Hello,

We make small components for toy firms on our own lines, with our own tool room, and want to bring out a science kit under our own name: a wooden toy car that avoids obstacles. We plan on 50,000 a year. It has to be cheap, so tooling that pays for itself at that number is welcome, and costly bought parts are not.

The car should look like a little swept-wing jet. It runs by itself on a hard floor, and when it meets a wall or a chair leg it must get free and drive on without help. We'd like 0.2 to 0.3 m/s on fresh cells, so that a child can follow it. It runs on 3 V from two AA cells, which are changed without tools, and needs a clear way to switch it off.

Children of eight and over build it at a table within an hour, with one small cross-head screwdriver and no glue or soldering. You may send out parts of it ready assembled, but the child must be able to see how the movement gets from the motor to the wheels and to trace the whole electric circuit.

The built car has to fit our display box, 220 mm wide, 150 mm long and 75 mm high inside, with anything that moves in any position. With its cells it should weigh no more than 130 g. Children will hold it down and shove it sideways, so please allow for 20 N across the wheels without damage. It is used indoors and must meet EN 71-1 and EN 62115.

Please send us a complete design, with your view on how each part should be made.

## Design

**Getting free without a brain**

The car has to notice that it is stuck and then do something about it. A sensor, a board and two motors would do it, but they cost more, hide the reason inside a chip, and add a second motor of about 17 g. I want one motor and a mechanism that a child can watch.

So I put both driven wheels in a turret under the nose that can swivel endlessly, and drive it down through its own swivel axis. A vertical shaft carries a crown gear, which turns a pinion on the wheel axle. The turret is free on that shaft. While the car rolls, tyre grip keeps the turret straight. When the car is blocked, one tyre slips and the other walks the turret round until it finds a free way.

The motor could sit in the turret, but with endless rotation it would need slip rings. I keep it on the body, and no wire crosses a moving joint.

The numbers decide the track. The tyres are 18 mm across and run 10 mm either side of the swivel. The crown gear has 13 teeth and the pinion 12, so a shaft torque T gives a total pull of T × 12/13 / 9 mm = 0.103 T. The same T tries to turn the turret, and the floor resists with a difference between the tyres of T / 10 mm = 0.100 T. So the tyre away from the pinion does practically all the pulling. With the tyres 20 mm out, the pulls would be shared about 3 to 1, the slip would come later, and the wheel set would need a far larger hole in the body.

I estimate 45% of 114 g on the nose, about 0.50 N, most of it on the pulling tyre, which should slip at about 0.3 N. That takes 0.3 × 10 = 3 mN·m at the shaft. Rolling needs about 0.05 N, so it shouldn't slip in normal running.

**From 8,000 rpm to a walking child**

A 130-size motor is cheap and common: 3 V, 8,000 rpm free, 2 mN·m at stall. For 0.25 m/s an 18 mm tyre needs about 265 rpm, a reduction of 30. Spur gears would need two or three stages and an upright motor. One worm does it in a single mesh, turns the corner and lets the motor lie flat. With 32 teeth the shaft runs at 250 rpm and the tyres at 271, which is π × 18 × 271/60 = 255 mm/s.

Worms waste power. At an assumed 40% efficiency the shaft still has 2 × 32 × 0.4 = 25.6 mN·m at stall, against the 3 that makes a tyre slip. The tyres let go long before the motor stops.

The motor's axis lies 10.5 mm beside the shaft. Pointing straight back, its rear boss would overlap the cell holder by 12.5 mm. Moving the holder back would take weight off the driven wheels, so I turn the whole drive 35 degrees and the motor passes the holder's corner.

**The shaft that carries the nose**

The shove sets the shaft. With 20 N at the floor and the lowest bearing contact 23.7 mm up, the moment is 474 N·mm. A 2 mm shaft would see about 600 MPa there, and C45 steel yields at around 370. I make it 3 mm between the gears, which gives about 180 MPa. The next weak place is the step under the worm wheel. If the shaft bears at the top of the cover, the step sees 474 × 12.7 / 21.3 = 283 N·mm. At 2 mm that would be about 360 MPa before any notch effect, which leaves almost no margin, so the upper end is 2.5 mm thick and sees about 185 MPa. That leaves a step of only (3 − 2.5)/2 = 0.25 mm to stop the worm wheel, whose hold must be tested.

Both gears are pressed against the ends of the 3 mm length, so that length sets the end play, 0.4 mm. A nylon washer between turret and frame carries the weight. The turret's bore is 3.15 mm and over 7 mm long, to keep it from cocking far.

The drive axle has four steps, so the pinion and both hubs stop on shoulders. Its seat beside the pinion leaves 0.25 mm more room above the axle than the other, which puts the weight on the tyre that pulls.

**A wing of plywood**

The body is 3 mm plywood, 195 mm across, with windows in the wings. Two fins and two rear axle brackets come from the same sheet and press in by barbed tabs, without glue. I have them laser cut: each slot is 0.08 mm under its tab, and the program can follow the measured thickness of a batch, which a fixed die can't. A 32 mm opening lets the finished turret, 29.4 mm across the corners of its tyres, drop through.

The rear wheels, 30 mm across, are pressed on a 2.5 mm axle that turns in 3 mm holes in the brackets. If one wheel takes the whole shove, the axle sees 20 × 15 = 300 N·mm. That is about 195 MPa, where a 2 mm axle would see 380, just past yield. Sleeves outside the brackets keep it central.

**Moulded and metal parts**

At 50,000 a year, moulding is the obvious choice for the plastics, with draft on deep walls and gates away from working faces. Frame, cover, turret and cap are ABS, which is stiff and keeps its size. For turret and cap it is clear, which costs a little more than black, because black would hide the crown gear and pinion until the cap is unsnapped. The gears are acetal, for low wear. Wheels, hubs and cell holder are PP, the sleeves HDPE and the drive tyres TPE. The frame is an open tray with three posts, so the worm and its wheel stay in view. The cover shuts the motor in and holds the top of the shaft.

Drive shaft and drive axle are cut from wire, cold extruded to their steps, knurled and nickel plated. Turning would waste material and time. The rear axle is plain wire, cut, knurled and plated. Blade and jaw are stamped from strip, and the eyelets and pivot rivet cold headed from brass wire.

**A circuit to trace with a finger**

The cells lie side by side in an open holder and snap in past its lips. The switch is a brass knife blade that swings across the rear wall into a spring-steel jaw. Each cell spring is squeezed from 6.0 to 3.2 mm at 2.2 N/mm, so it presses with about 6 N. Two leads are crimped into ring terminals under the holder's eyelets, leave at the foot of the front wall and arch over to the motor, where the child twists the bare ends onto the tags.

Motor, screws, washers, springs, terminals and cells are bought.

**Who assembles what**

Pressing and riveting need tools, so drive, holder and rear axle group leave the factory assembled. The child presses the axle group up into the plate, lowers the drive through the opening, drives three screws into it from below and two into the holder, twists on the leads, presses in the fins and snaps in the cells. For service, three screws open the cover, and the turret's cap unsnaps to free the axle.

**Check against the brief**

- Size: met. 195 mm wide, 133 long and 64 high with the blade upright, in a box of 220 × 150 × 75.
- Mass: met on estimate. Cells 46 g, motor 17 and the rest about 51 make 114 g, against 130 allowed.
- Speed: met by calculation, 0.26 m/s unloaded. Rolling takes 0.05 / 0.103 / (32 × 0.4) = 0.04 mN·m, 2% of the motor's stall torque, which leaves about 0.25 of the 0.2 to 0.3 asked. It falls as the cells fade.
- Getting free: to be tested on several floors, since it rests on tyre grip.
- 3 V, two AA cells, changed without tools, and a switch: met. Two 1.5 V cells in series snap in by hand, and lifting the blade stops the car.
- Jet look and visible circuit: met. The wings are swept 45 degrees behind a pointed nose, and leads, contacts and switch lie open.
- Visible movement: met. The worm and its wheel can be seen from the side, and the crown gear and pinion through the clear turret and cap when the car is turned over.
- One hour, one screwdriver, no glue or solder: no glue or solder is needed; the time and a child's force on the tabs are to be tested.
- 20 N shove: not shown yet. The sideways force alone leaves the steel below its yield of around 370 MPa. The rear axle sees about 195 MPa if one wheel takes it all, and the drive shaft about 185. The drive axle's 2 mm ends see the most, 20 × 9 = 180 N·mm or about 230 MPa, if one tyre takes it all. The hand's downward force and the notches at steps and knurls must still be added to these sums before release. The turret's neck sees about 22 MPa, where ABS yields at about 40; axle seats, hubs and wooden joints need a trial.
- EN 71-1: to be tested. The plate's corners at nose, wing tips and tail are rounded to 3.6 mm.
- EN 62115: missed as long as a metal object can bridge the cells with nothing to limit the current. The rest is to be tested.
- 50,000 a year: the processes suit it. Cheap: not costed; tools, parts and factory assembly must be priced before release.

I accept some weak spots. The turret's snap hooks hang less than 2 mm above the floor, so this is no car for carpets or door sills. The worm can't be driven backward, so a car pushed by hand skids a front tyre or swings its turret. If a child holds the driven wheels, the motor stalls at 0.7 A, as yet with no fuse, and puts about 6 N on the small final teeth; both heat and teeth need testing. That one stays open: the fuse described below must cut the stall current before anything overheats, and teeth that fail must be made larger. Twisted leads are less reliable than soldered ones, which is the price of a circuit built by hand.

The open contacts can be bridged by a metal object, and that I don't accept, since it could burn a child. Before release, a resettable fuse must go between the two cells, where the switch's jaw and a cell spring now share a rivet, to limit a bridge across the pair. Which fuse to take, and how to part jaw and spring so that it fits between them, still has to be worked out. Whether it also trips on a stalled motor, yet carries a running one, must be tested, and so must the heat from a bridge over one cell alone. The fuse can't limit that, so if it gets too hot, a clear cover must also close off the contacts. The model doesn't yet have the fuse.

design.py (build123d, millimetres) builds the pieces and their assembly, and ends with product, the parts list, where each made piece names the folder of its shop programs. Its other words: bodies: what moves as one, the first standing still; joins: how the copies of a body hold; joints: a tree, each at 0 in the pose drawn; holds_by: the pair that keeps a setting, or hand, or load; flexible: thin and springy; stops: copies that meet at the end of a range; couples: gears, screws, belts and cables; followers: pushed along until they touch; rolls: how it runs on the floor; cables: drawn only; order: each copy with the way it comes from, and how far; show: about six seconds of the product at work; along: threaded on before the wire is fixed; bends: pressed aside as the other moves; limbs: a latch, tab or flap that bends as part of its piece; yearly: how many are made in a year; spec: the ratings, loads, sizes and flows of such a product; drives: what moves each axis. Part 1 of 2:

FILE: design.py
"""Wooden obstacle-avoiding car kit: a plywood wing on a bump-and-go swivel drive.

The nose's apex is at x = y = 0 and the tail lies toward +y. The drive has a frame of its own:
origin on the swivel axis, y along the motor.
"""
from math import asin, acos, atan2, cos, degrees, hypot, pi, radians, sin, sqrt, tan

from build123d import *


# ---- Fits
SHAFT_D = 2.0
STOUT_D = 2.5  # the rear axle, and the drive shaft above its journal: a shove of 20 N would take 2.0 to its yield
# Every pressed seat has a straight knurl whose crests stand 0.04 proud, and ends at a shoulder or a floor; the knurls are drawn smooth
GEAR_GRIP, WHEEL_GRIP = 0.02, 0.08  # on the plain diameter: acetal is stretched by 1%, PP and PE by 3 to 4%
GEAR_BORE, WHEEL_BORE = SHAFT_D - GEAR_GRIP, SHAFT_D - WHEEL_GRIP
PRESS_FLARE = tan(radians(20))  # the lead-in of a pressed bore is steep, and leaves a face for the shoulder
RUNNING_PLAY, SWIVEL_PLAY = 0.2, 0.15
JOURNAL_D = 3.0  # the drive shaft between its gears, where it carries the turret
CROWN_PLAY, WHEEL_PLAY = 0.1, 0.3  # over the crown gear and under the worm wheel: the shaft's end play, set by the length of its journal
COVER_PLAY = 0.4  # over the worm wheel, so that the cover never sets the end play
LEAD_IN = 0.3
DRAFT = 0.6
SLOPE = tan(radians(DRAFT))
SHUT_OFF = tan(radians(3.2))  # lean of faces beside which steel shuts on steel
WALL, BLEND = 1.2, 0.4
SCREW_D, SCREW_L, SCREW_POINT, SCREW_HEAD = 2.0, 8.0, 1.6, (3.8, 1.66)
SCREW_PILOT, SCREW_CLEAR, PLATE_HOLE = 1.6, 2.2, 2.4
PILOT_SPARE = 0.8

# ---- Wood
PLY = 3.0
DECK = 22.0  # top of the plate above the floor
UNDERSIDE = DECK - PLY
LEADING_EDGE, SPAN, WING_W = 140.0, 195.0, 52.0
SWEEP = sin(radians(45))
TIP = LEADING_EDGE * SWEEP
CORNER_R = (TIP - SPAN / 2) / (sqrt(2) - 1)
WINDOW_RIM, WINDOW_X = 8.0, 44.5
OPENING_D, OPENING_Y = 32.0, 41.5  # lets the turret through
NOTCH_X = 33.0
NOTCH_Y, TAIL_X, TAIL_Y = 91.0, 23.0, 123.0  # tail and the front of the wheel notches
TAB_GRIP = 0.08  # a slot is cut this much smaller than its tab, to the measured thickness of each batch of sheet
TAB_BARB = 0.2  # on each end of a tab, drawn as cut and crushed as it goes in
FIN_X = 40.0  # outer face
FIN_NOSE, FIN_NOSE_R, FIN_HEEL = 39.0, 4.0, 92.0
FIN_PEAK, FIN_TOP_REAR = (72.5, 31.0), (97.0, 26.0)
FIN_TABS, FIN_TAB_L = (57.0, 82.0), 10.0
BRACKET_X, BRACKET_L, BRACKET_R, BRACKET_BORE = 19.0, 22.0, 5.0, 3.0  # axle brackets
BRACKET_TABS, BRACKET_TAB_L, BRACKET_END = (-6.0, 6.0), 6.0, 2.5

# ---- Rear axle
REAR_Y, REAR_D, REAR_W, REAR_X = 108.0, 30.0, 4.0, 30.0  # REAR_X: outer face of a wheel
REAR_Z = REAR_D / 2
REAR_HUB_D, REAR_HUB_L, REAR_WALL = 5.5, 5.5, 1.4
REAR_FLOOR = 1.0  # the axle bottoms in each wheel, whose hub pushes the sleeve to its place
REAR_AXLE_L = 2 * (REAR_X - REAR_FLOOR)
SPOKES, SPOKE_W, SPOKE_RADII = 5, 2.6, (3.6, 9.4)
SLEEVE_D, SLEEVE_PLAY = 5.0, 0.4  # sleeves
SLEEVE_L = REAR_X - REAR_HUB_L - BRACKET_X - SLEEVE_PLAY

# ---- Gears
MODULE, PRESSURE, BACKLASH = 0.5, 20.0, 0.12
WHEEL_TEETH, WHEEL_W, WHEEL_WEB, WHEEL_RECESS_D, WHEEL_HUB_L = 32, 2.0, 1.2, 12.8, 5.4
HUB_D = 4.0
THRUST_HUB_D = 5.0  # the hubs that stop on the drive shaft's shoulders
WORM_PITCH_D, WORM_L, WORM_FRONT, WORM_VENT = 5.0, 10.0, -4.0, 1.3
WORM_LEAD = pi * MODULE
FINAL_MODULE, CROWN_TEETH, PINION_TEETH = 0.6, 13, 12  # crown gear and pinion
PINION_R = FINAL_MODULE * PINION_TEETH / 2
PINION_W, PINION_X, PINION_BACKLASH, PINION_DOME = 2.3, -4.9, 0.2, 0.1
# The teeth overlap by 0.65 with the car lifted and by 1.1 under its weight. The crown's lie outside its pitch circle and are
# pointed, and the pinion's are domed, so that each enters its gap clear of the other's tip.
CROWN_LEVELS = (-0.3, 0.25, 1.0)  # tip, knee and root above the pitch plane
CROWN_SECTIONS = ((4.0, (0.2, 1.0, 1.3)), (4.9, (0.2, 0.7, 1.4)))  # radius, and a tooth's widths at those levels
CROWN_ROOT, CROWN_DISC_D, CROWN_HUB = CROWN_LEVELS[-1], 2 * CROWN_SECTIONS[-1][0], (-1.0, 2.6)

# ---- Motor: the standard 130 size, whose can and bosses the frame's bed takes
MOTOR_D, MOTOR_FLATS, MOTOR_L = 20.0, 15.0, 25.0
MOTOR_BOSS, MOTOR_REAR_BOSS, MOTOR_SHAFT_L = (6.0, 1.6), (10.0, 2.0), 9.5
TAG_X, TAG_Y, TAG_H, END_CAP_L = 5.3, 23.5, 2.0, 4.5
MOTOR_RPM, MOTOR_STALL_NM, WORM_EFFICIENCY = 8000, 0.002, 0.4
MOTOR_X = (MODULE * WHEEL_TEETH + WORM_PITCH_D) / 2
MOTOR_Y, MOTOR_H = 9.0, 13.0  # front face; axis above the deck
MOTOR_PLAY, MOTOR_END_PLAY = 0.1, 0.3  # beside its bosses, which also frees the worm; between its walls

# ---- Drive frame and cover; heights above the deck
SWIVEL_Y, DRIVE_TURN = 38.0, -35.0
EAR, POST_NEAR, POST_FAR, POST_REAR = (-20.6, -2.2), (-11.8, -0.3), (24.3, 9.3), (-1.9, 22.6)
POSTS = (POST_NEAR, POST_FAR, POST_REAR)
FEET = (EAR, POST_FAR, POST_REAR)
FOOT_D, FOOT_H, PAD_D, PAD_H = 7.4, 1.4, 6.4, 4.0
EAR_D, EAR_H = 4.4, 6.6
POST_D, POST_STEP = 4.0, (4.4, 13.0)  # the near post is thicker up to a seam
TRAY_FLOOR, TRAY_RIM, RIM_W = FOOT_H + WALL, 3.5, 1.1
RING_R, ARM_W, RIB_T = 8.3, 5.0, 1.1
BAY_FRONT, BAY_RIGHT = -2.2, 15.5  # the corner under the worm
BED_X = (MOTOR_X - 8.0, MOTOR_X + 8.0)
FRONT_WALL, REAR_BOSS_WALL = (4.8, 1.6), (6.5, 1.4)  # half width, thickness
REAR_WALL_Y = MOTOR_Y + MOTOR_L + MOTOR_END_PLAY + REAR_BOSS_WALL[1] / 2
BED_END = REAR_WALL_Y + REAR_BOSS_WALL[1] / 2 + 0.2
WEB_CORNER = (-9.0, 15.0)
CRADLE_Y, CRADLE_H = (13.0, 29.0), 7.0
BEARING_D, BEARING_LAND = 4.9, 5.4
MAIN_BEARING_D = 5.0  # a little thicker, for a wall that fills round the journal
RIB_H, GUSSET_H, GUSSET_START, STUB = 5.8, (4.6, 11.5), (1.6, 0.35), ((-7.3, -2.2), (-7.3, 0.0))
COVER_H, COVER_T = 21.8, 2.4  # underside; height of its rim
ROOF_X, ROOF_Y = (MOTOR_X - 7.6, MOTOR_X + 8.4), (7.2, 23.0)
LUG_D, LUG_SKIRT_D, LUG_DROP, SOCKET_D = 6.6, 6.3, 2.1, 4.2
LUG_WEB, ARM_PIT, ARM_PIT_D = (2.8, 4.6), (19.9, 9.6), 2.0  # a web under each arm, from and to the post's axis; a pit in the far arm
HEAD_SEAT_D, HEAD_SEAT_H = 4.2, 1.4
SADDLE_Y, SADDLE_DROP, SADDLE_PLAY = (13.0, 21.0), 2.8, 0.2  # saddles under the cover shut the motor in and key its flats
OILER, OILER_D, OILER_BORE = (12.8, 5.2), 3.2, 1.4
EJECTOR_MARKS, EJECTOR_D, EJECTOR_DEPTH = ((-5.0, 1.0), (4.4, 0.4), (6.4, 11.0), (12.3, 1.0), (15.6, 20.5)), 3.4, 0.2

# ---- Turret; heights above the floor
TYRE_D, TYRE_W, TYRE_X, TREADS, TREAD_DEPTH = 18.0, 4.0, 8.0, 48, 0.25
TYRE_RING, TYRE_RING_DEPTH = (4.1, 6.4), 0.3
AXLE_Z = TYRE_D / 2
DRIVE_HUB_D, DRIVE_FLANGE_D, DRIVE_FLANGE_T, TYRE_STRETCH = 5.4, 7.0, 0.8, 0.4
HUB_RIBS, HUB_RIB = 6, (0.5, 0.6, 3.0)  # key the tyre, whose bore is drawn as moulded
DRIVE_AXLE_L = 2 * (TYRE_X + TYRE_W + 0.2)
AXLE_JOURNALS = (2.8, 3.5)  # beside the pinion and away from it: their steps stop the pinion and hubs, and axle and cap fit one way only
WASHER = (3.2, 7.0, 0.5)  # carries the weight of the nose
BOX, BOX_BOTTOM = 14.0, 4.5
CROWN_Z = AXLE_Z + PINION_R
BOX_CEILING = CROWN_Z + CROWN_HUB[1] + CROWN_PLAY
NECK_D, NECK_TOP, NECK_RIBS, NECK_RIB_H = 5.2, DECK + FOOT_H - WASHER[2], 4, (4.6, 0.6)  # neck and its ribs
AXLE_ROCK = 0.25  # the seat beside the pinion is deeper, which gives that end of the axle 0.5 of play
HOOK_W, HOOK_SLIT, HOOK_ROOT, HOOK_BARB, HOOK_NOSE = 4.0, 1.0, 12.5, 0.5, 1.4  # snap hooks
CAP_R, CAP_BOTTOM, CAP_RIM = 13.7, BOX_BOTTOM - WALL, 6.3
CAP_PLAY, UNDER_AXLE = 0.1, 0.05
HOOK_CATCH = CAP_BOTTOM - CAP_PLAY
SHAFT_BOTTOM, SHAFT_TOP = CROWN_Z + CROWN_HUB[0], DECK + COVER_H + WALL + 0.2
SHOULDERS = (CROWN_Z + CROWN_HUB[1], DECK + MOTOR_H - WHEEL_HUB_L / 2)
SHAFT_STEPS = ((SHAFT_D, SHOULDERS[0] - SHAFT_BOTTOM), (JOURNAL_D, SHOULDERS[1] - SHOULDERS[0]), (STOUT_D, SHAFT_TOP - SHOULDERS[1]))
HUB_STOP, PINION_STOP = TYRE_X - DRIVE_FLANGE_T, PINION_X + PINION_W
HUB_SEAT = (SHAFT_D, DRIVE_AXLE_L / 2 - HUB_STOP)
AXLE_STEPS = (HUB_SEAT, (AXLE_JOURNALS[0], HUB_STOP + PINION_STOP), (AXLE_JOURNALS[1], HUB_STOP - PINION_STOP), HUB_SEAT)

# ---- Cell holder, for two IEC R6 (AA) cells; heights above the deck
CELL_D, CELL_L, CELL_PIP = 14.3, 50.3, (5.1, 1.2)
CELL_X, CELL_H = 7.7, 11.4
HOLDER_Y, HOLDER_L, HOLDER_W = 91.0, 59.0, 32.6
HOLDER_BOTTOM, HOLDER_FLOOR, HOLDER_TOP = 2.7, 4.2, 18.8
END_WALL, SIDE_WALL = 1.6, 1.3
BAY_Y = HOLDER_L / 2 - END_WALL
BAY_R = HOLDER_W / 2 - SIDE_WALL - CELL_X
LIP_Y, LIP_H, LIP_CORNER_R, END_CORNER_R = (6.0, 20.0), 6.4, 1.5, 4.0
LIP_ANGLE = asin(LIP_H / (BAY_R + SIDE_WALL))
LIP_TIP = (CELL_X + BAY_R * cos(LIP_ANGLE), CELL_H + BAY_R * sin(LIP_ANGLE))
DIVIDER_T, DIVIDER_L, DIVIDER_TOP = 0.8, 44.0, CELL_H + 1.0  # leaves 13.1 to the lips, so that the thinnest cell, 13.5, snaps in
HOLDER_SCREWS, HOLDER_BOSS_D, HOLDER_BOSS_H = (-13.0, 13.0), 4.2, 6.6  # screws and rails under the holder
RAIL_X, RAIL_L, END_EDGE_R = 10.5, 50.0, 0.6
LEAD_D, STRANDS_D = 1.2, 0.5
LEAD_SLOT_X, LEAD_SLOT_W, LEAD_SLOT_H, LEAD_SLOT_DEPTH = -2.4, 5.6, 7.4, 4.6
EYELET_D, EYELET_BORE, EYELET_HOLE, EYELET_GRIP = 2.0, 1.4, 2.1, 2.0
EYELET_HEAD_D, EYELET_FLOOR, EYELET_RECESS_D = 4.3, 0.3, 7.6
HEAD_T, HEAD_RIM = 0.75, 0.2  # the rivets' heads are domed, so that a cell's pip rides up them
PETALS, PETAL_W, PETAL_R, PETAL_T = 6, 0.9, 2.4, 0.3
PIVOT_D, PIVOT_HOLE, PIVOT_HEAD_D, PIVOT_GRIP = 3.0, 3.2, 6.0, 1.4  # the blade turns on a shoulder, which also sets the washer's height
BLADE_T, BLADE_W, BLADE_L, BLADE_TIP_R = 0.6, 6.5, 30.5, 2.0
BLADE_RIB, BLADE_RIB_W, BLADE_RIB_H, BLADE_RIB_R, BLADE_RIB_BLEND = (5.0, 25.0), 2.6, 0.5, 1.2, 0.3
BLADE_OPEN, BLADE_UPRIGHT = 42.5, 90.0  # degrees above level
# The detent is a ridge on a spring tongue of the rear wall. The open blade rests against it, and the shut one has it in the hollow of its rib;
# it takes about 3 N at the blade's tip to pass it either way, and the blade meets the jaw only beyond its crest
DETENT, DETENT_H, DETENT_FLANK, DETENT_PLAY = (8.6, 10.6), 0.45, 55.0, 0.05
TONGUE_W, TONGUE_Z, TONGUE_SLIT = 5.4, (8.6, 16.0), 1.0
JAW_T, JAW_W, JAW_R = 0.3, 5.6, 4.1  # it stands on a pad, so that the blade lifts it by 0.35, against 3 N
JAW_SLIT, JAW_SLIT_R, JAW_ROOT, JAW_TAIL = 0.4, 2.75, 60.0, (7.2, 2.4)  # JAW_ROOT: degrees left whole
JAW_SEAT, JAW_FLAT, JAW_BEND_R, JAW_FLARE, JAW_LIP = 3.3, 4.2, 1.2, 40.0, 1.3
STOP_T, RIVET_PAD_W, SPRING_PAD = 1.0, 4.6, 0.25  # stop and pads on the end walls
SHUT_STOP_X = (-12.2, -14.1, -15.6)  # beside the jaw; the end of its sloping top; its foot in the side wall
# A ramp beside each plus contact pushes the cell back by its shoulder until its pip clears the rivet's rim; the rear one also stops the upright blade
RAMP_H, RAMP_T, RAMP_ANGLE = 2.5, 1.0, 30.0
RAMP_X = CELL_X + BLADE_W / 2 + DETENT_PLAY + RAMP_T / 2
WAVE_WASHER = (3.2, 6.0, 0.4)  # presses the blade with 16 N; drawn flat at its fitted height
PIVOT_STACK = BLADE_T + WAVE_WASHER[2]
BLADE_SHUT = degrees(asin((JAW_SEAT + BLADE_W / 2) / (2 * CELL_X)))
TERMINAL_T, TERMINAL_D, TERMINAL_HOLE, TERMINAL_NECK = JAW_T, 4.5, 2.2, 1.4  # M2 ring terminals
TERMINAL_CRIMPS = ((3.6, 5.2, 1.3), (5.6, 7.0, 1.7))  # from, to, across: on the strands, and on the insulation
STUD_PAD = PIVOT_STACK - TERMINAL_T  # makes both bays equally long
RIVET_PADS = ((-CELL_X, -1, STUD_PAD), (CELL_X, -1, SPRING_PAD), (-CELL_X, 1, SPRING_PAD))
TERMINALS = ((*RIVET_PADS[0], 240.0), (*RIVET_PADS[1], -35.0))  # both point to the leads' window
# A cell spring's eye is clinched under its eyelet's head. It is 6 long when free, and presses any R6 cell with 4 to 7 N
SPRING_WIRE, SPRING_FREE, SPRING_COILS = 0.6, 6.0, 3
SPRING_EYE_R, SPRING_RADII, SPRING_TIP_R = 1.4, (2.6, 3.2), 1.8
SPRING_L = 2 * BAY_Y - PIVOT_STACK - HEAD_T - CELL_L - SPRING_PAD - TERMINAL_T
SPRINGS = ((CELL_X, -1, SPRING_PAD + TERMINAL_T), (-CELL_X, 1, SPRING_PAD + JAW_T))
# For each rivet: x, its end (-1 front, 1 rear), and how far its head stands off the wall
EYELETS = ((-CELL_X, -1, PIVOT_STACK), *[(x, end, proud + SPRING_WIRE) for x, end, proud in SPRINGS])
PIVOT = (CELL_X, 1, PIVOT_STACK)
RIVETS = [(*seat, EYELET_GRIP) for seat in EYELETS] + [(*PIVOT, PIVOT_STACK + PIVOT_GRIP)]

UP = (Align.CENTER, Align.CENTER, Align.MIN)
DOWN = (Align.CENTER, Align.CENTER, Align.MAX)
DRIVE = Location((0, SWIVEL_Y, DECK), (0, 0, DRIVE_TURN))
HOLDER = Location((0, HOLDER_Y, DECK))


def on_drive(x, y, h=0.0):
    """A point of the drive's frame in the car's."""
    return tuple((DRIVE * Pos(x, y, h)).position)


def polar(r, angle):
    return r * cos(angle), r * sin(angle)


# ---------------------------------------------------------------- shared features

def boss(d, z0, z1, blend=0.0):
    """A round boss, d across at its free end z1, with draft toward its root z0 and a blend there."""
    root, way = d / 2 + abs(z1 - z0) * SLOPE, 1 if z1 > z0 else -1
    with BuildPart() as part:
        with BuildSketch(Plane.XZ):
            with BuildLine():
                Polyline((root + blend, z0), (0, z0), (0, z1), (d / 2, z1), (root, z0 + way * blend))
                if blend:
                    RadiusArc((root, z0 + way * blend), (root + blend, z0), -way * blend)
            make_face()
        revolve(axis=Axis.Z)
    return part.part


def bore(d, z0, z1, lead=(LEAD_IN, LEAD_IN), land=None, flare=1.0):
    """A hole from z0 up to z1, with a lead-in at either mouth. Above the height land it widens by the draft."""
    r = d / 2
    top = r if land is None else r + (z1 - lead[1] - land) * SLOPE
    low = [(r + flare * lead[0], z0), (r, z0 + lead[0])] if lead[0] else [(r, z0)]
    waist = [(r, land)] if land is not None and land > z0 else []
    high = [(top, z1 - lead[1]), (top + flare * lead[1], z1)] if lead[1] else [(top, z1)]
    with BuildPart() as part:
        with BuildSketch(Plane.XZ):
            Polygon((0, z0), *low, *waist, *high, (0, z1), align=None)
        revolve(axis=Axis.Z)
    return part.part


def foot_pilot():
    """The blind, drafted pilot hole of a screw that comes up through the plate."""
    depth = SCREW_L - PLY + PILOT_SPARE
    with BuildPart() as part:
        with Locations(Location((0, 0, depth), (180, 0, 0))):
            add(bore(SCREW_PILOT - 0.1, 0, depth, (0, 0.2), land=0))
    return part.part


def rib(a, b, z0, za, zb=None, t=RIB_T):
    """A drafted rib from a to b, t thick at its root z0; its edge runs from height za to zb."""
    zb = za if zb is None else zb
    run = Vector(*b) - Vector(*a)
    with BuildPart() as part:
        for end, z in ((a, za), (b, zb)):
            with BuildSketch(Plane(origin=(*end, 0), x_dir=Vector(0, 0, 1).cross(run), z_dir=run)):
                edge = t / 2 - abs(z - z0) * SLOPE
                Polygon((-t / 2, z0), (t / 2, z0), (edge, z), (-edge, z), align=None)
        loft(ruled=True)
    return part.part


def wall(x0, x1, y, z0, z1, t=WALL):
    """A cross wall with draft all round, t thick at its root z0."""
    with BuildPart() as part:
        with BuildSketch(Plane.XY.offset(z0)):
            with Locations(((x0 + x1) / 2, y)):
                Rectangle(x1 - x0, t)
        with BuildSketch(Plane.XY.offset(z1)):
            with Locations(((x0 + x1) / 2, y)):
                Rectangle(x1 - x0 - 2 * abs(z1 - z0) * SLOPE, t - 2 * abs(z1 - z0) * SLOPE)
        loft(ruled=True)
    return part.part


def arm(a, b, width):
    """A round-ended strip from a to b."""
    with BuildSketch() as sketch:
        with Locations(Location(((a[0] + b[0]) / 2, (a[1] + b[1]) / 2, 0), degrees(atan2(b[1] - a[1], b[0] - a[0])))):
            SlotCenterToCenter(hypot(b[0] - a[0], b[1] - a[1]), width)
    return sketch.sketch


def spur_outline(module, teeth, backlash, dome=0.0):
    """Involute teeth, the first on +x; the last of their height may be a dome."""
    pitch = module * teeth / 2
    base, tip, root = pitch * cos(radians(PRESSURE)), pitch + module - dome, pitch - 1.25 * module
    involute = lambda r: tan(acos(min(base / r, 1))) - acos(min(base / r, 1))
    half = lambda r: (pi * module / 2 - backlash) / (2 * pitch) + involute(pitch) - involute(r)
    radii = (max(base, root), pitch, tip)
    with BuildSketch() as sketch:
        with BuildLine():
            for k in range(teeth):
                at, step = 2 * pi * k / teeth, 2 * pi / teeth
                for side in (-1, 1):
                    ThreePointArc(*[polar(r, at + side * half(r)) for r in radii])
                    if base > root:
                        Line(polar(root, at + side * half(base)), polar(base, at + side * half(base)))
                ThreePointArc(polar(tip, at - half(tip)), polar(tip + dome, at), polar(tip, at + half(tip)))
                Line(polar(root, at + half(root)), polar(root, at + step - half(root)))
        make_face()
    return sketch.sketch


def motor_outline(play=0.0):
    with BuildSketch() as sketch:
        Circle(MOTOR_D / 2 + play)
        Rectangle(2 * MOTOR_D, MOTOR_FLATS, mode=Mode.INTERSECT)
    return sketch.sketch


def motor_room(axis_z):
    """What the motor's can takes out of cradles and saddles."""
    with BuildPart() as part:
        with BuildSketch(Plane.XZ.offset(-MOTOR_Y - 1)):
            with Locations((MOTOR_X, axis_z)):
                add(motor_outline(MOTOR_PLAY))
        extrude(amount=2 - MOTOR_L)
    return part.part


def rod(*steps):
    """A shaft up from z = 0, of steps (diameter, length), with chamfered ends."""
    with BuildPart() as part:
        z = 0
        for d, length in steps:
            with Locations((0, 0, z)):
                Cylinder(d / 2, length, align=UP)
            z += length
        ends = part.edges().filter_by(GeomType.CIRCLE).group_by(Axis.Z)
        chamfer(ends[0] + ends[-1], 0.2)
    return part.part


# ---------------------------------------------------------------- wood

def make_wing_plate():
    trailing, rim = WING_W / SWEEP, WINDOW_RIM / SWEEP  # measured along y
    corners = [(0, 0), (TIP, TIP), (TIP - trailing / 2, TIP + trailing / 2)]
    notch = [(NOTCH_X, NOTCH_X + trailing), (NOTCH_X, NOTCH_Y), (TAIL_X, NOTCH_Y)]
    half = corners + notch + [(TAIL_X, TAIL_Y)]
    with BuildPart() as part:
        with BuildSketch() as plan:
            Polygon(*half, *[(-x, y) for x, y in half[:0:-1]], align=None)
            for points, radius in ((corners + half[-1:], CORNER_R), (notch, 1.5)):
                fillet([v for v in plan.vertices() if any(hypot(abs(v.X) - x, v.Y - y) < 0.01 for x, y in points)], radius)
        extrude(amount=PLY)
        with BuildSketch() as windows:
            Polygon((WINDOW_X, WINDOW_X + rim), (TIP - rim, TIP), (TIP - trailing / 2, TIP + trailing / 2 - rim),
                    (WINDOW_X, WINDOW_X + trailing - rim), align=None)
            fillet(windows.vertices(), 0.8)
            mirror(about=Plane.YZ)
        extrude(amount=PLY, mode=Mode.SUBTRACT)
        with BuildSketch():
            with Locations((0, OPENING_Y)):
                Circle(OPENING_D / 2)
            with Locations(*[(side * (FIN_X - PLY / 2), y) for side in (-1, 1) for y in FIN_TABS]):
                Rectangle(PLY - TAB_GRIP, FIN_TAB_L - TAB_GRIP)
            with Locations(*[(side * (BRACKET_X - PLY / 2), REAR_Y + y) for side in (-1, 1) for y in BRACKET_TABS]):
                Rectangle(PLY - TAB_GRIP, BRACKET_TAB_L - TAB_GRIP)
            with Locations(*[on_drive(*foot)[:2] for foot in FEET], *[(0, HOLDER_Y + y) for y in HOLDER_SCREWS]):
                Circle(PLATE_HOLE / 2)
        extrude(amount=PLY, mode=Mode.SUBTRACT)
    return part.part


def tab(length):
    """A tenon below y = 0, with a barb on each end that runs out into a lead-in."""
    end = [(length / 2, 0), (length / 2, -1.2), (length / 2 + TAB_BARB, -1.6), (length / 2 - 0.3, -PLY)]
    with BuildSketch() as sketch:
        Polygon(*[(-x, y) for x, y in end], *end[::-1], align=None)
    return sketch.sketch


def make_fin():
    """Flat: x is the distance behind the nose, y the height above the deck."""
    centre = (FIN_NOSE + FIN_NOSE_R, FIN_NOSE_R)
    to_peak = Vector(*FIN_PEAK) - Vector(*centre)
    slope = atan2(to_peak.Y, to_peak.X) - asin(FIN_NOSE_R / to_peak.length)
    toe = (centre[0] - FIN_NOSE_R / tan(slope / 2), 0)
    with BuildPart() as part:
        with BuildSketch() as side:
            Polygon(toe, (FIN_HEEL, 0), FIN_TOP_REAR, FIN_PEAK, align=None)
            fillet(side.vertices().sort_by(Axis.X)[0], FIN_NOSE_R)
            fillet(side.vertices().sort_by(Axis.Y)[-2:], 1.0)
            with Locations(*[(y, 0) for y in FIN_TABS]):
                add(tab(FIN_TAB_L))
        extrude(amount=PLY)
    return part.part


def make_axle_bracket():
    """Flat: the bore at the origin, the shoulder against the plate above it."""
    shoulder = UNDERSIDE - REAR_Z
    with BuildPart() as part:
        with BuildSketch() as side:
            Polygon((-BRACKET_L / 2, shoulder), (-BRACKET_L / 2, shoulder - BRACKET_END), (-BRACKET_R, -BRACKET_R), (BRACKET_R, -BRACKET_R),
                    (BRACKET_L / 2, shoulder - BRACKET_END), (BRACKET_L / 2, shoulder), align=None)
            fillet(side.vertices().group_by(Axis.Y)[0], BRACKET_R)
            with Locations(*[Location((x, shoulder, 0), 180) for x in BRACKET_TABS]):
                add(tab(BRACKET_TAB_L))
            Circle(BRACKET_BORE / 2, mode=Mode.SUBTRACT)
        extrude(amount=PLY)
    return part.part


# ---------------------------------------------------------------- rear axle

def make_rear_axle():
    """Knurled under the wheels and sleeves."""
    return rod((STOUT_D, REAR_AXLE_L))


def make_rear_wheel():
    """Dished; the flat outer face is on z = 0."""
    r = REAR_D / 2
    with BuildPart() as part:
        with BuildSketch(Plane.XZ) as section:
            Polygon((0, 0), (r, 0), (r, REAR_W), (r - REAR_WALL, REAR_W), (r - REAR_WALL - 0.1, REAR_WALL), (0, REAR_WALL), align=None)
            fillet(section.vertices().group_by(Axis.Y)[0].sort_by(Axis.X)[-1], 1.2)
            fillet(section.vertices().group_by(Axis.Y)[-2].sort_by(Axis.X)[-1], 0.5)
        revolve(axis=Axis.Z)
        add(boss(REAR_HUB_D, REAR_WALL, REAR_HUB_L, BLEND))
        with BuildSketch() as openings:
            Circle(SPOKE_RADII[1])
            Circle(SPOKE_RADII[0], mode=Mode.SUBTRACT)
            with PolarLocations(0, SPOKES):
                Rectangle(r, SPOKE_W, align=(Align.MIN, Align.CENTER), mode=Mode.SUBTRACT)
            fillet(openings.vertices(), 0.7)
        extrude(amount=REAR_WALL, mode=Mode.SUBTRACT)
        add(bore(STOUT_D - WHEEL_GRIP, REAR_FLOOR, REAR_HUB_L, (0, LEAD_IN)), mode=Mode.SUBTRACT)
    return part.part


def make_axle_sleeve():
    with BuildPart() as part:
        add(boss(SLEEVE_D, SLEEVE_L / 2, 0))
        add(boss(SLEEVE_D, SLEEVE_L / 2, SLEEVE_L))
        add(bore(STOUT_D - WHEEL_GRIP, 0, SLEEVE_L), mode=Mode.SUBTRACT)
    return part.part


# ---------------------------------------------------------------- drive frame and cover

def frame_plan():
    with BuildSketch() as plan:
        Circle(RING_R)
        Polygon((0, BAY_FRONT), (BAY_RIGHT, BAY_FRONT), (POST_FAR[0] + 1, POST_FAR[1] - 1), (POST_FAR[0], POST_FAR[1] + 2.8),
                (BED_X[1], POST_FAR[1] + 4.2), (BED_X[1], BED_END), (BED_X[0], BED_END), (BED_X[0], POST_REAR[1] + 2),
                (POST_REAR[0] - 1, POST_REAR[1] + 1), WEB_CORNER, (WEB_CORNER[0], 0), align=None)
        add(arm(EAR, (0, 1), ARM_W))
    return plan.sketch


def make_drive_frame():
    """z = 0 is the deck."""
    with BuildPart() as part:
        # tray with a low rim
        with BuildSketch(Plane.XY.offset(FOOT_H)):
            add(frame_plan())
        extrude(amount=TRAY_RIM - FOOT_H)
        with BuildSketch(Plane.XY.offset(TRAY_FLOOR)):
            add(frame_plan())
            offset(amount=-RIM_W)
        extrude(amount=TRAY_RIM - TRAY_FLOOR, mode=Mode.SUBTRACT)
        # feet, ear and posts
        with Locations(*FEET):
            Cone(PAD_D / 2, FOOT_D / 2, FOOT_H / 2, align=UP)
        with Locations(*[(x, y, FOOT_H / 2) for x, y in FEET]):
            Cylinder(FOOT_D / 2, FOOT_H / 2, align=UP)
        with Locations(*FEET):
            add(boss(PAD_D, FOOT_H, PAD_H))
        with Locations(EAR):
            add(boss(EAR_D, PAD_H, EAR_H))
        with Locations(*POSTS):
            add(boss(POST_D, TRAY_FLOOR, COVER_H))
        chamfer(part.edges().group_by(Axis.Z)[-1], LEAD_IN)
        with Locations(POST_NEAR):
            add(boss(POST_STEP[0], FOOT_H, POST_STEP[1]))
        # shaft bearing; the thrust washer lies under the tray
        bearing_end = MOTOR_H - WHEEL_HUB_L / 2 - WHEEL_PLAY
        add(boss(MAIN_BEARING_D, TRAY_FLOOR, bearing_end, BLEND))
        # ribs
        add(rib(Vector(*EAR) + GUSSET_START, Vector(*POST_NEAR) - GUSSET_START, TRAY_FLOOR, *GUSSET_H))
        add(rib(*STUB, TRAY_FLOOR, RIB_H))
        bed = (MOTOR_X - FRONT_WALL[0] + 1, MOTOR_Y - FRONT_WALL[1] / 2)
        for end in (POST_NEAR, POST_REAR, bed):
            add(rib(end, (0, 0), TRAY_FLOOR, RIB_H))
        add(rib(Vector(*WEB_CORNER) + (1.4, 0), POST_REAR, TRAY_FLOOR, PAD_H, RIB_H + 1))
        # motor bed: cradles under the can, and a notched wall for each of its bosses
        for y in CRADLE_Y:
            add(wall(BED_X[0] + 0.5, BED_X[1] - 0.5, y, TRAY_FLOOR, CRADLE_H))
        add(motor_room(MOTOR_H), mode=Mode.SUBTRACT)
        for (d, _), y, half, t in ((MOTOR_BOSS, MOTOR_Y - FRONT_WALL[1] / 2, *FRONT_WALL), (MOTOR_REAR_BOSS, REAR_WALL_Y, *REAR_BOSS_WALL)):
            add(wall(MOTOR_X - half, MOTOR_X + half, y, TRAY_FLOOR, MOTOR_H, t))
            with Locations((MOTOR_X, y, MOTOR_H)):
                Cylinder(d / 2 + MOTOR_PLAY, 2 * WALL, rotation=(90, 0, 0), mode=Mode.SUBTRACT)
        # holes
        add(bore(JOURNAL_D + RUNNING_PLAY, FOOT_H, bearing_end, (LEAD_IN, 0), land=BEARING_LAND), mode=Mode.SUBTRACT)
        floor = COVER_H + HEAD_SEAT_H - SCREW_L - PILOT_SPARE
        with Locations(*POSTS):
            add(bore(SCREW_PILOT - 0.1, floor, COVER_H, (0, 0.2), land=floor), mode=Mode.SUBTRACT)
        with Locations(POST_FAR, POST_REAR):
            add(foot_pilot(), mode=Mode.SUBTRACT)
        with Locations(EAR):
            add(bore(SCREW_PILOT, 0, EAR_H, (0.2, 0.2), land=FOOT_H), mode=Mode.SUBTRACT)
    return part.part


def cover_tray():
    """The ring over the worm wheel, run into the roof over the motor."""
    with BuildSketch() as plan:
        Circle(RING_R)
        Polygon((0, BAY_FRONT), (BAY_RIGHT, BAY_FRONT), (BAY_RIGHT, ROOF_Y[0]), (ROOF_X[1], ROOF_Y[0]), (ROOF_X[1], ROOF_Y[1]),
                (ROOF_X[0], ROOF_Y[1]), (ROOF_X[0], 0), align=None)
        fillet(plan.vertices().sort_by_distance((ROOF_X[0], RING_R, 0))[0], 1.5)
    return plan.sketch


def make_drive_cover():
    """z = 0 is its underside, on top of the posts."""
    with BuildPart() as part:
        with BuildSketch():
            add(cover_tray())
            add(arm(POST_NEAR, (0, 0), ARM_W))
            add(arm(POST_FAR, (MOTOR_X, POST_FAR[1]), 2 * (POST_FAR[1] - ROOF_Y[0])))
            with Locations(POST_REAR):
                Rectangle(ROOF_X[0] + RIM_W - POST_REAR[0], ARM_W, align=(Align.MIN, Align.CENTER))
        extrude(amount=COVER_T)
        with BuildSketch():
            with Locations(POST_REAR):
                Rectangle(ROOF_X[0] - 0.3 - POST_REAR[0], ARM_W, align=(Align.MIN, Align.CENTER))
        extrude(amount=-LUG_DROP)
        with Locations(*POSTS):
            Cylinder(LUG_D / 2, COVER_T, align=UP)
            Cylinder(LUG_SKIRT_D / 2, LUG_DROP, align=DOWN)
        for (x, y), way in ((POST_NEAR, 1), (POST_FAR, -1)):
            add(rib(*[(x + way * out, y) for out in LUG_WEB], 0, -LUG_DROP, -BLEND))
        # the sunk top, open toward the motor's tags
        with BuildSketch(Plane.XY.offset(WALL)):
            add(cover_tray())
            offset(amount=-RIM_W, kind=Kind.INTERSECTION)
            with Locations((sum(ROOF_X) / 2, ROOF_Y[1])):
                Rectangle(ROOF_X[1] - ROOF_X[0] - 2 * RIM_W, 4 * RIM_W)
        extrude(amount=COVER_T - WALL, mode=Mode.SUBTRACT)
        with Locations(*[(x, y, WALL) for x, y in EJECTOR_MARKS]):
            Cylinder(EJECTOR_D / 2, EJECTOR_DEPTH, align=DOWN, mode=Mode.SUBTRACT)
        with Locations((*ARM_PIT, COVER_T)):
            Hole(ARM_PIT_D / 2, COVER_T - WALL)
        with Locations((*OILER, WALL)):
            Cylinder(OILER_D / 2, COVER_T - WALL, align=UP)
            Hole(OILER_BORE / 2)
        # underside: sockets for the posts, saddles for the motor, the shaft's upper bearing
        for y in SADDLE_Y:
            add(wall(ROOF_X[0] + 0.1, ROOF_X[1] - 0.1, y, 0, -SADDLE_DROP))
        add(motor_room(MOTOR_H - COVER_H + SADDLE_PLAY), mode=Mode.SUBTRACT)
        bearing_end = MOTOR_H + WHEEL_HUB_L / 2 + COVER_PLAY - COVER_H
        add(boss(BEARING_D, 0, bearing_end, BLEND))
        add(bore(STOUT_D + RUNNING_PLAY, bearing_end, WALL, (LEAD_IN, 0)), mode=Mode.SUBTRACT)
        with Locations(*POSTS):
            add(bore(SOCKET_D, -LUG_DROP, 0, (0.2, 0)), mode=Mode.SUBTRACT)
        with Locations(*[(x, y, COVER_T) for x, y in POSTS]):
            CounterBoreHole(SCREW_CLEAR / 2, HEAD_SEAT_D / 2, COVER_T - HEAD_SEAT_H, COVER_T)
    return part.part


# ---------------------------------------------------------------- gear train

def make_worm():
    """One start, right-handed, along z from 0; a groove's middle lies on +x at z = 0. The motor's shaft bottoms on the step to the vent."""
    pitch_r = WORM_PITCH_D / 2
    root, beyond = pitch_r - 1.15 * MODULE, pitch_r + 1.4 * MODULE
    half = lambda r: WORM_LEAD / 4 + (r - pitch_r) * tan(radians(PRESSURE))
    with BuildPart() as turn:
        with BuildLine() as path:
            Helix(WORM_LEAD, WORM_LEAD, pitch_r)
        with BuildSketch(Plane.XZ):
            Polygon((root, -half(root)), (beyond, -half(beyond)), (beyond, half(beyond)), (root, half(root)), align=None)
        sweep(path=path.line, is_frenet=True)
    with BuildPart() as part:
        Cylinder(pitch_r + MODULE, WORM_L, rotation=(0, 0, 90), align=UP)
        for k in range(-1, int(WORM_L / WORM_LEAD) + 2):
            with Locations((0, 0, k * WORM_LEAD)):
                add(turn.part, mode=Mode.SUBTRACT)
        add(bore(WORM_VENT, 0, WORM_L, (0, 0)), mode=Mode.SUBTRACT)
        add(bore(GEAR_BORE, MOTOR_Y - MOTOR_SHAFT_L - WORM_FRONT, WORM_L, (0, LEAD_IN), flare=PRESS_FLARE), mode=Mode.SUBTRACT)
    return part.part


def make_worm_wheel():
    """z = 0 is the middle of its teeth."""
    with BuildPart() as part:
        extrude(spur_outline(MODULE, WHEEL_TEETH, BACKLASH), amount=WHEEL_W / 2, both=True)
        for side, hub in ((1, HUB_D + STOUT_D - SHAFT_D), (-1, THRUST_HUB_D)):
            with Locations(Plane(origin=(0, 0, side * WHEEL_WEB / 2), z_dir=(0, 0, side))):
                Cone(WHEEL_RECESS_D / 2 - BLEND, WHEEL_RECESS_D / 2, (WHEEL_W - WHEEL_WEB) / 2, align=UP, mode=Mode.SUBTRACT)
            add(boss(hub, side * WHEEL_WEB / 2, side * WHEEL_HUB_L / 2, BLEND))
        # the lower lead-in is short, to leave a face for the low shoulder
        add(bore(STOUT_D - GEAR_GRIP, -WHEEL_HUB_L / 2, WHEEL_HUB_L / 2, (LEAD_IN / 2, LEAD_IN), flare=PRESS_FLARE), mode=Mode.SUBTRACT)
    return part.part


def make_crown_gear():
    """Teeth down; z = 0 is the pitch plane."""
    with BuildPart() as tooth:
        for radius, widths in CROWN_SECTIONS:
            with BuildSketch(Plane.YZ.offset(radius)):
                flank = [(width / 2, z) for width, z in zip(widths, CROWN_LEVELS)]
                Polygon(*flank, *[(-y, z) for y, z in flank[::-1]], align=None)
        loft(ruled=True)
        Cylinder(CROWN_DISC_D / 2, CROWN_DISC_D, rotation=(0, 0, 180), mode=Mode.INTERSECT)
    with BuildPart() as part:
        with Locations((0, 0, CROWN_ROOT)):
            Cylinder(CROWN_DISC_D / 2, WALL, rotation=(0, 0, 180), align=UP)
        with PolarLocations(0, CROWN_TEETH):
            add(tooth.part)
        add(boss(HUB_D, CROWN_ROOT, CROWN_HUB[0], BLEND))
        add(boss(THRUST_HUB_D, CROWN_ROOT + WALL, CROWN_HUB[1], BLEND / 2))
        add(bore(GEAR_BORE, *CROWN_HUB, (0, LEAD_IN), flare=PRESS_FLARE), mode=Mode.SUBTRACT)
    return part.part


def make_pinion():
    with BuildPart() as part:
        extrude(spur_outline(FINAL_MODULE, PINION_TEETH, PINION_BACKLASH, PINION_DOME), amount=PINION_W)
        add(bore(AXLE_JOURNALS[0] - GEAR_GRIP, 0, PINION_W, flare=PRESS_FLARE), mode=Mode.SUBTRACT)
    return part.part


def make_drive_shaft():
    """Knurled under the crown gear and the worm wheel, which are pressed home against the ends of its journal."""
    return rod(*SHAFT_STEPS)


def make_drive_axle():
    """Knurled under the pinion and both hubs, each of which is pressed home against a step."""
    return rod(*AXLE_STEPS)


# ---------------------------------------------------------------- turret; z = 0 is the floor

def box_body(inset, z0, z1):
    """The turret's square box, or with an inset the room in it, drafted from its lower rim."""
    with BuildPart() as part:
        for z in (z0, z1):
            with BuildSketch(Plane.XY.offset(z)):
                side = BOX - 2 * inset - 2 * (z - BOX_BOTTOM) * SHUT_OFF
                RectangleRounded(side, side, 0.4 if inset else 0.8)
        loft(ruled=True)
    return part.part


def slit(width, z0, z1, slope=SLOPE):
    """A drafted opening in a wall, width across at its upper end z1."""
    with BuildSketch() as sketch:
        mouth = width / 2 + (z1 - z0) * slope
        Polygon((-mouth, z0), (mouth, z0), (width / 2, z1), (-width / 2, z1), align=None)
    return sketch.sketch


def make_turret():
    roof, face = BOX_CEILING + WALL, BOX / 2 + (BOX_BOTTOM - HOOK_CATCH) * SHUT_OFF
    with BuildPart() as part:
        add(box_body(0, HOOK_CATCH, roof))
        add(box_body(WALL, HOOK_CATCH, BOX_CEILING), mode=Mode.SUBTRACT)
        # all but the two hooks ends on the cap's floor
        with Locations(*[(side * (HOOK_W + HOOK_SLIT + BOX) / 2, 0, 0) for side in (-1, 1)]):
            Box(BOX, 2 * BOX, BOX_BOTTOM, align=UP, mode=Mode.SUBTRACT)
        with BuildSketch(Plane.XZ):
            with Locations(*[(side * (HOOK_W + HOOK_SLIT) / 2, 0) for side in (-1, 1)]):
                add(slit(HOOK_SLIT, 0, HOOK_ROOT))
        extrude(amount=BOX, both=True, mode=Mode.SUBTRACT)
        with BuildSketch(Plane.YZ):
            Polygon((face - WALL, HOOK_CATCH), (face - WALL + 0.05, HOOK_CATCH - HOOK_NOSE), (face - 0.3, HOOK_CATCH - HOOK_NOSE),
                    (face + HOOK_BARB, HOOK_CATCH - 0.3), (face + HOOK_BARB, HOOK_CATCH), align=None)
            mirror(about=Plane.YZ)
        extrude(amount=HOOK_W / 2 - (HOOK_ROOT - HOOK_CATCH) * SLOPE, both=True)
        # axle seats: a deeper one beside the pinion, and a close one that puts the weight on the tyre that pulls
        for way, rise, journal in zip((-1, 1), (AXLE_ROCK, 0.0), AXLE_JOURNALS):
            with BuildSketch(Plane.YZ):
                add(slit(journal + RUNNING_PLAY, 0, AXLE_Z + rise))
                with Locations((0, AXLE_Z + rise)):
                    Circle((journal + RUNNING_PLAY) / 2)
            extrude(amount=way * BOX, mode=Mode.SUBTRACT)
        # neck
        add(boss(NECK_D, roof, NECK_TOP))
        with PolarLocations(0, NECK_RIBS):
            add(rib((NECK_D / 2 - 0.4, 0), (BOX / 2 - 1.0, 0), roof, *[roof + h for h in NECK_RIB_H]))
        add(bore(JOURNAL_D + SWIVEL_PLAY, BOX_CEILING, NECK_TOP, (LEAD_IN, 0)), mode=Mode.SUBTRACT)
    return part.part


def make_turret_cap():
    with BuildPart() as part:
        with BuildSketch(Plane.XY.offset(CAP_BOTTOM)) as plan:
            Circle(CAP_R)
            Rectangle(BOX, 2 * CAP_R + 1, mode=Mode.INTERSECT)
        extrude(amount=CAP_RIM - CAP_BOTTOM)
        with BuildSketch(Plane.XY.offset(BOX_BOTTOM)):
            Circle(CAP_R - WALL)
            Rectangle(BOX - 2 * WALL, 2 * CAP_R, mode=Mode.INTERSECT)
            Rectangle(2 * BOX, BOX + 2 * CAP_PLAY)
        extrude(amount=CAP_RIM - BOX_BOTTOM, mode=Mode.SUBTRACT)
        # tongues that close the axle seats
        for side, journal in zip((-1, 1), AXLE_JOURNALS):
            x = side * (BOX - WALL - 0.1) / 2
            add(wall(x - WALL / 2 + 0.05, x + WALL / 2 - 0.05, 0, BOX_BOTTOM, AXLE_Z - journal / 2 - UNDER_AXLE, journal))
        # windows for the hooks, with room for them to spring inward
        window = WALL + HOOK_BARB + 2 * CAP_PLAY
        with Locations(*[(0, side * (BOX / 2 + CAP_PLAY - window / 2), CAP_BOTTOM) for side in (-1, 1)]):
            Box(HOOK_W + 2 * CAP_PLAY, window, WALL, align=UP, mode=Mode.SUBTRACT)
    return part.part


def make_drive_hub():
    """The flange lies below z = 0, toward the turret."""
    with BuildPart() as part:
        Cylinder(DRIVE_HUB_D / 2, TYRE_W, align=UP)
        chamfer(part.edges().group_by(Axis.Z)[-1], 0.2)
        with PolarLocations(DRIVE_HUB_D / 2, HUB_RIBS, 180 / HUB_RIBS):
            Box(*HUB_RIB, align=UP)
        Cylinder(DRIVE_FLANGE_D / 2, DRIVE_FLANGE_T, align=DOWN)
        add(bore(WHEEL_BORE, -DRIVE_FLANGE_T, TYRE_W, (LEAD_IN, 0), flare=PRESS_FLARE), mode=Mode.SUBTRACT)
    return part.part


def make_tyre():
    with BuildPart() as part:
        Cylinder(TYRE_D / 2, TYRE_W, align=UP)
        fillet(part.edges().filter_by(GeomType.CIRCLE), 0.8)
        with PolarLocations(TYRE_D / 2, TREADS, 180 / TREADS):
            Cylinder(TREAD_DEPTH, TYRE_W, align=UP, mode=Mode.SUBTRACT)
        for z in (0, TYRE_W):
            with BuildSketch(Plane.XY.offset(z)):
                Circle(TYRE_RING[1])
                Circle(TYRE_RING[0], mode=Mode.SUBTRACT)
            extrude(amount=TYRE_RING_DEPTH, both=True, mode=Mode.SUBTRACT)
        add(bore(DRIVE_HUB_D - TYRE_STRETCH, 0, TYRE_W, (0, 0)), mode=Mode.SUBTRACT)
    return part.part


# ---------------------------------------------------------------- cell holder; z = 0 is the deck

def holder_bay(half_width, z0, z1):
    """The room between the end walls, with draft; its sizes hold at the cells' axes."""
    with BuildPart() as part:
        for z in (z0, z1):
            with BuildSketch(Plane.XY.offset(z)):
                lean = (z - CELL_H) * SLOPE
                Rectangle(2 * (half_width + lean), 2 * (BAY_Y + lean))
        loft(ruled=True)
    return part.part


def lip_rooms():
    """What is cored out from below under the four lips, so that they need no slides."""
    inner, tip = CELL_X + BAY_R, LIP_TIP
    with BuildPart() as part:
        with BuildSketch(Plane.XZ):
            with BuildLine():
                Polyline(tip, (tip[0] - tip[1] * SHUT_OFF, 0), (inner + CELL_H * SLOPE, 0), (inner, CELL_H))
                RadiusArc((inner, CELL_H), tip, -BAY_R)
            make_face()
            mirror(about=Plane.YZ)
        extrude(amount=BAY_Y, both=True)
        with BuildSketch(Plane.YZ):
            with Locations(*[(end * sum(LIP_Y) / 2, 0) for end in (-1, 1)]):
                add(slit(LIP_Y[1] - LIP_Y[0] - 0.4, 0, HOLDER_TOP, SHUT_OFF))
        extrude(amount=HOLDER_W, both=True, mode=Mode.INTERSECT)
    return part.part


def lead_window():
    """The way out for both leads, at the foot of the front wall."""
    with BuildPart() as part:
        for z in (0, LEAD_SLOT_H):
            with BuildSketch(Plane.XY.offset(z)):
                lean = (LEAD_SLOT_H - z) * SHUT_OFF
                with Locations((LEAD_SLOT_X, -HOLDER_L / 2)):
                    Rectangle(LEAD_SLOT_W + 2 * lean, LEAD_SLOT_DEPTH + lean, align=(Align.CENTER, Align.MIN))
        loft(ruled=True)
    return part.part


def detent_outline(proud):
    """The ridge's section so far off the rear wall, in x and z: between the open blade's lower edge and the lower flank of the shut blade's hollow."""
    def on_blade(angle, radius, across):
        return CELL_X - radius * cos(radians(angle) + asin(across / radius)), CELL_H + radius * sin(radians(angle) + asin(across / radius))
    inset = proud / tan(radians(DETENT_FLANK))
    near, far = DETENT[0] + inset, DETENT[1] - inset
    edge, flank = -BLADE_W / 2 - DETENT_PLAY - inset, -BLADE_RIB_W / 2 - BLADE_RIB_H + DETENT_PLAY + proud
    return [on_blade(BLADE_OPEN, near, edge), on_blade(BLADE_OPEN, far, edge), on_blade(BLADE_SHUT, far, flank), on_blade(BLADE_SHUT, near, flank)]


def detent_room():
    """What is cored out from below under the ridge, through the floor."""
    foot, crest = detent_outline(0), detent_outline(DETENT_H)
    right, left = foot[0], foot[2]
    with BuildPart() as part:
        with BuildSketch(Plane.XZ.offset(-BAY_Y - DETENT_H)):
            Polygon((left[0] - left[1] * SHUT_OFF, 0), (right[0] + right[1] * SHUT_OFF, 0), right, crest[0], crest[2], left, align=None)
        extrude(amount=END_WALL + WALL)
        with BuildSketch(Plane.YZ):
            top = foot[1][1]
            back = BAY_Y + (top - CELL_H) * SLOPE
            Polygon((BAY_Y - WALL - top * SHUT_OFF, 0), (back + top * SLOPE, 0), (back, top), (BAY_Y - WALL, top), align=None)
        extrude(amount=HOLDER_W, both=True, mode=Mode.INTERSECT)
    return part.part


def tongue_slit():
    """Frees the detent's tongue from the rear wall on three sides."""
    root, tip = TONGUE_Z
    with BuildPart() as part:
        with BuildSketch(end_wall(1)) as slit_plan:
            with Locations((0, root - CELL_H)):
                Rectangle(TONGUE_W + 2 * TONGUE_SLIT, tip - root + TONGUE_SLIT, align=(Align.CENTER, Align.MIN))
                Rectangle(TONGUE_W, tip - root, align=(Align.CENTER, Align.MIN), mode=Mode.SUBTRACT)
            fillet(slit_plan.vertices(), BLEND)
        extrude(amount=2 * END_WALL, dir=(0, 1, 0))
    return part.part


def end_wall(end, proud=0.0):
    """A plane parallel to the inner face of an end wall: x as the car's, y up from the cells' axes."""
    return Plane(origin=(0, end * (BAY_Y - proud), CELL_H), x_dir=(1, 0, 0), z_dir=(0, -1, end * SLOPE))

def make_cell_holder():
    half = HOLDER_W / 2
    with BuildPart() as lips:
        with BuildSketch(Plane.XZ):
            with Locations((CELL_X, CELL_H)):
                Circle(BAY_R + SIDE_WALL)
                Circle(BAY_R, mode=Mode.SUBTRACT)
            Polygon((LIP_TIP[0] - 0.2, CELL_H), (half + 1, CELL_H), (half + 1, CELL_H + LIP_H), (LIP_TIP[0] + 0.2, CELL_H + LIP_H), LIP_TIP,
                    align=None, mode=Mode.INTERSECT)
            mirror(about=Plane.YZ)
        extrude(amount=BAY_Y, both=True)
        with BuildSketch(Plane.YZ) as side:
            with Locations(*[(end * sum(LIP_Y) / 2, CELL_H) for end in (-1, 1)]):
                Trapezoid(LIP_Y[1] - LIP_Y[0], LIP_H, 87, align=(Align.CENTER, Align.MIN))
            fillet(side.vertices().group_by(Axis.Y)[-1], LIP_CORNER_R)
        extrude(amount=HOLDER_W, both=True, mode=Mode.INTERSECT)
    with BuildPart() as divider:
        with BuildSketch(Plane.XZ) as section:
            root, crest = (DIVIDER_T / 2 - (z - CELL_H) * SLOPE for z in (HOLDER_FLOOR, DIVIDER_TOP))
            Polygon((-root, HOLDER_FLOOR), (root, HOLDER_FLOOR), (crest, DIVIDER_TOP), (-crest, DIVIDER_TOP), align=None)
            fillet(section.vertices().group_by(Axis.Y)[-1], 0.35)
        extrude(amount=DIVIDER_L / 2, both=True)
        with BuildSketch(Plane.YZ):
            with Locations((0, HOLDER_FLOOR)):
                Trapezoid(DIVIDER_L, HOLDER_TOP, 87, align=(Align.CENTER, Align.MIN))
        extrude(amount=DIVIDER_T, both=True, mode=Mode.INTERSECT)
    with BuildPart() as ramp:
        with BuildSketch(Plane.YZ.offset(RAMP_X)):
            knee = HOLDER_TOP - RAMP_H / tan(radians(RAMP_ANGLE))
            face = lambda proud, z: (BAY_Y - proud + (z - CELL_H) * SLOPE, z)
            Polygon(face(RAMP_H, HOLDER_FLOOR), face(-WALL, HOLDER_FLOOR), face(-BLEND, HOLDER_TOP), face(0, HOLDER_TOP), face(RAMP_H, knee), align=None)
        extrude(amount=RAMP_T, both=True)
        add(wall(RAMP_X - RAMP_T / 2 - (CELL_H - HOLDER_FLOOR) * SLOPE, RAMP_X + RAMP_T / 2 + (CELL_H - HOLDER_FLOOR) * SLOPE, BAY_Y,
                 HOLDER_FLOOR, HOLDER_TOP, 4 * RAMP_H), mode=Mode.INTERSECT)
    with BuildPart() as part:
        with BuildSketch(Plane.XZ) as end_view:
            low, high = half - (CELL_H - HOLDER_BOTTOM) * SLOPE, half - (HOLDER_TOP - CELL_H) * SLOPE
            Polygon((-low, HOLDER_BOTTOM), (low, HOLDER_BOTTOM), (half, CELL_H), (high, HOLDER_TOP), (-high, HOLDER_TOP), (-half, CELL_H), align=None)
            fillet(end_view.vertices().group_by(Axis.Y)[-1], END_CORNER_R)
            fillet(end_view.vertices().group_by(Axis.Y)[0], 0.9)
        extrude(amount=HOLDER_L / 2, both=True)
        ends = part.edges().group_by(Axis.Y)
        fillet(ends[0] + ends[-1], END_EDGE_R)
        add(holder_bay(half - SIDE_WALL, HOLDER_FLOOR, CELL_H), mode=Mode.SUBTRACT)
        add(holder_bay(HOLDER_W, CELL_H, HOLDER_TOP), mode=Mode.SUBTRACT)
        add(lip_rooms(), mode=Mode.SUBTRACT)
        add(lips.part)
        add(divider.part)
        # rails and screw bosses
        for side in (-1, 1):
            add(rib((side * RAIL_X, -RAIL_L / 2), (side * RAIL_X, RAIL_L / 2), HOLDER_BOTTOM, 0))
        with Locations(*[(0, y) for y in HOLDER_SCREWS]):
            add(boss(HOLDER_BOSS_D, HOLDER_BOTTOM, 0, BLEND))
            add(boss(HOLDER_BOSS_D, HOLDER_FLOOR, HOLDER_BOSS_H))
            add(foot_pilot(), mode=Mode.SUBTRACT)
        # on the end walls: the shut blade's stop, and a pad under each eyelet
        inner, knee, foot = SHUT_STOP_X
        edge = lambda x: CELL_H + (JAW_SEAT - (x + CELL_X) * sin(radians(BLADE_SHUT))) / cos(radians(BLADE_SHUT))
        stop = [(foot, HOLDER_FLOOR), (inner + 0.15, HOLDER_FLOOR), (inner, edge(inner)), (knee, edge(knee)), (foot, CELL_H)]
        flank = [(RIVET_PAD_W / 2 + 0.15, HOLDER_FLOOR), (RIVET_PAD_W / 2, CELL_H + TERMINAL_D / 2 + 0.1)]
        pad = lambda middle: [(middle + x, z) for x, z in flank] + [(middle - x, z) for x, z in flank[::-1]]
        for end, proud, outline in ((1, STOP_T, stop), *[(end, proud, pad(x)) for x, end, proud in RIVET_PADS]):
            with BuildSketch(end_wall(end, proud)):
                Polygon(*[(across, z - CELL_H) for across, z in outline], align=None)
            extrude(amount=proud + 0.3, dir=(0, end, 0))
        add(lead_window(), mode=Mode.SUBTRACT)
        # ramps for the cells' plus ends
        with PolarLocations(0, 2):
            add(ramp.part)
        # the switch's detent
        add(detent_room(), mode=Mode.SUBTRACT)
        add(tongue_slit(), mode=Mode.SUBTRACT)
        for proud in (-0.1, DETENT_H):
            with BuildSketch(Plane.XZ.offset(proud - BAY_Y)):
                Polygon(*detent_outline(proud), align=None)
        loft(ruled=True)
        # rivet holes, sunk from outside to the rivets' grip
        for x, end, proud, grip in RIVETS:
            with Locations(Plane(origin=(x, end * HOLDER_L / 2, CELL_H), z_dir=(0, end, 0))):
                CounterBoreHole(EYELET_HOLE / 2, EYELET_RECESS_D / 2, END_WALL + proud - grip, END_WALL + 2)
    return part.part


def star_rivet(head_d, grip, shoulder=0.0):
    """As set: the domed head above z = 0, the hollow tail split into a star behind the wall."""
    with BuildPart() as part:
        with BuildSketch(Plane.XZ):
            with BuildLine():
                Polyline((0, HEAD_T), (0, 0), (head_d / 2, 0), (head_d / 2, HEAD_RIM))
                TangentArc((0, HEAD_T), (head_d / 2, HEAD_RIM), tangent=(1, 0))
            make_face()
        revolve(axis=Axis.Z)
        if shoulder:
            Cylinder(PIVOT_D / 2, shoulder, align=DOWN)
        Cylinder(EYELET_D / 2, grip + PETAL_T, align=DOWN)
        with BuildSketch(Plane.XY.offset(-grip)):
            with PolarLocations(0, PETALS // 2):
                SlotOverall(2 * PETAL_R, PETAL_W)
        extrude(amount=-PETAL_T)
        with Locations((0, 0, -shoulder - EYELET_FLOOR)):
            Cylinder(EYELET_BORE / 2, grip + PETAL_T, align=DOWN, mode=Mode.SUBTRACT)
    return part.part


def make_eyelet():
    return star_rivet(EYELET_HEAD_D, EYELET_GRIP)


def make_pivot_rivet():
    return star_rivet(PIVOT_HEAD_D, PIVOT_STACK + PIVOT_GRIP, PIVOT_STACK)


def make_switch_blade():
    """Flat, from its pivot along +x, with an embossed rib."""
    length, middle = BLADE_RIB[1] - BLADE_RIB[0], sum(BLADE_RIB) / 2
    with BuildPart() as part:
        with BuildSketch() as flat:
            Rectangle(BLADE_L, BLADE_W, align=(Align.MIN, Align.CENTER))
            fillet(flat.vertices().group_by(Axis.X)[-1], BLADE_TIP_R)
            Circle(BLADE_W / 2)
            Circle(PIVOT_HOLE / 2, mode=Mode.SUBTRACT)
        extrude(amount=BLADE_T)
        for z, mode in ((BLADE_T, Mode.ADD), (0, Mode.SUBTRACT)):
            for rise, spread in ((0, BLADE_RIB_H), (BLADE_RIB_H, 0)):
                with BuildSketch(Plane.XY.offset(z + rise)):
                    with Locations((middle, 0)):
                        RectangleRounded(length + 2 * spread, BLADE_RIB_W + 2 * spread, BLADE_RIB_R + spread)
            loft(ruled=True, mode=mode)
        creases = part.edges().filter_by(lambda e: abs(e.center().Y) < BLADE_W / 2 - 0.1 and BLADE_RIB[0] - 1 < e.center().X < BLADE_RIB[1] + 1)
        fillet(creases.filter_by(Plane.XY), BLADE_RIB_BLEND)
    return part.part
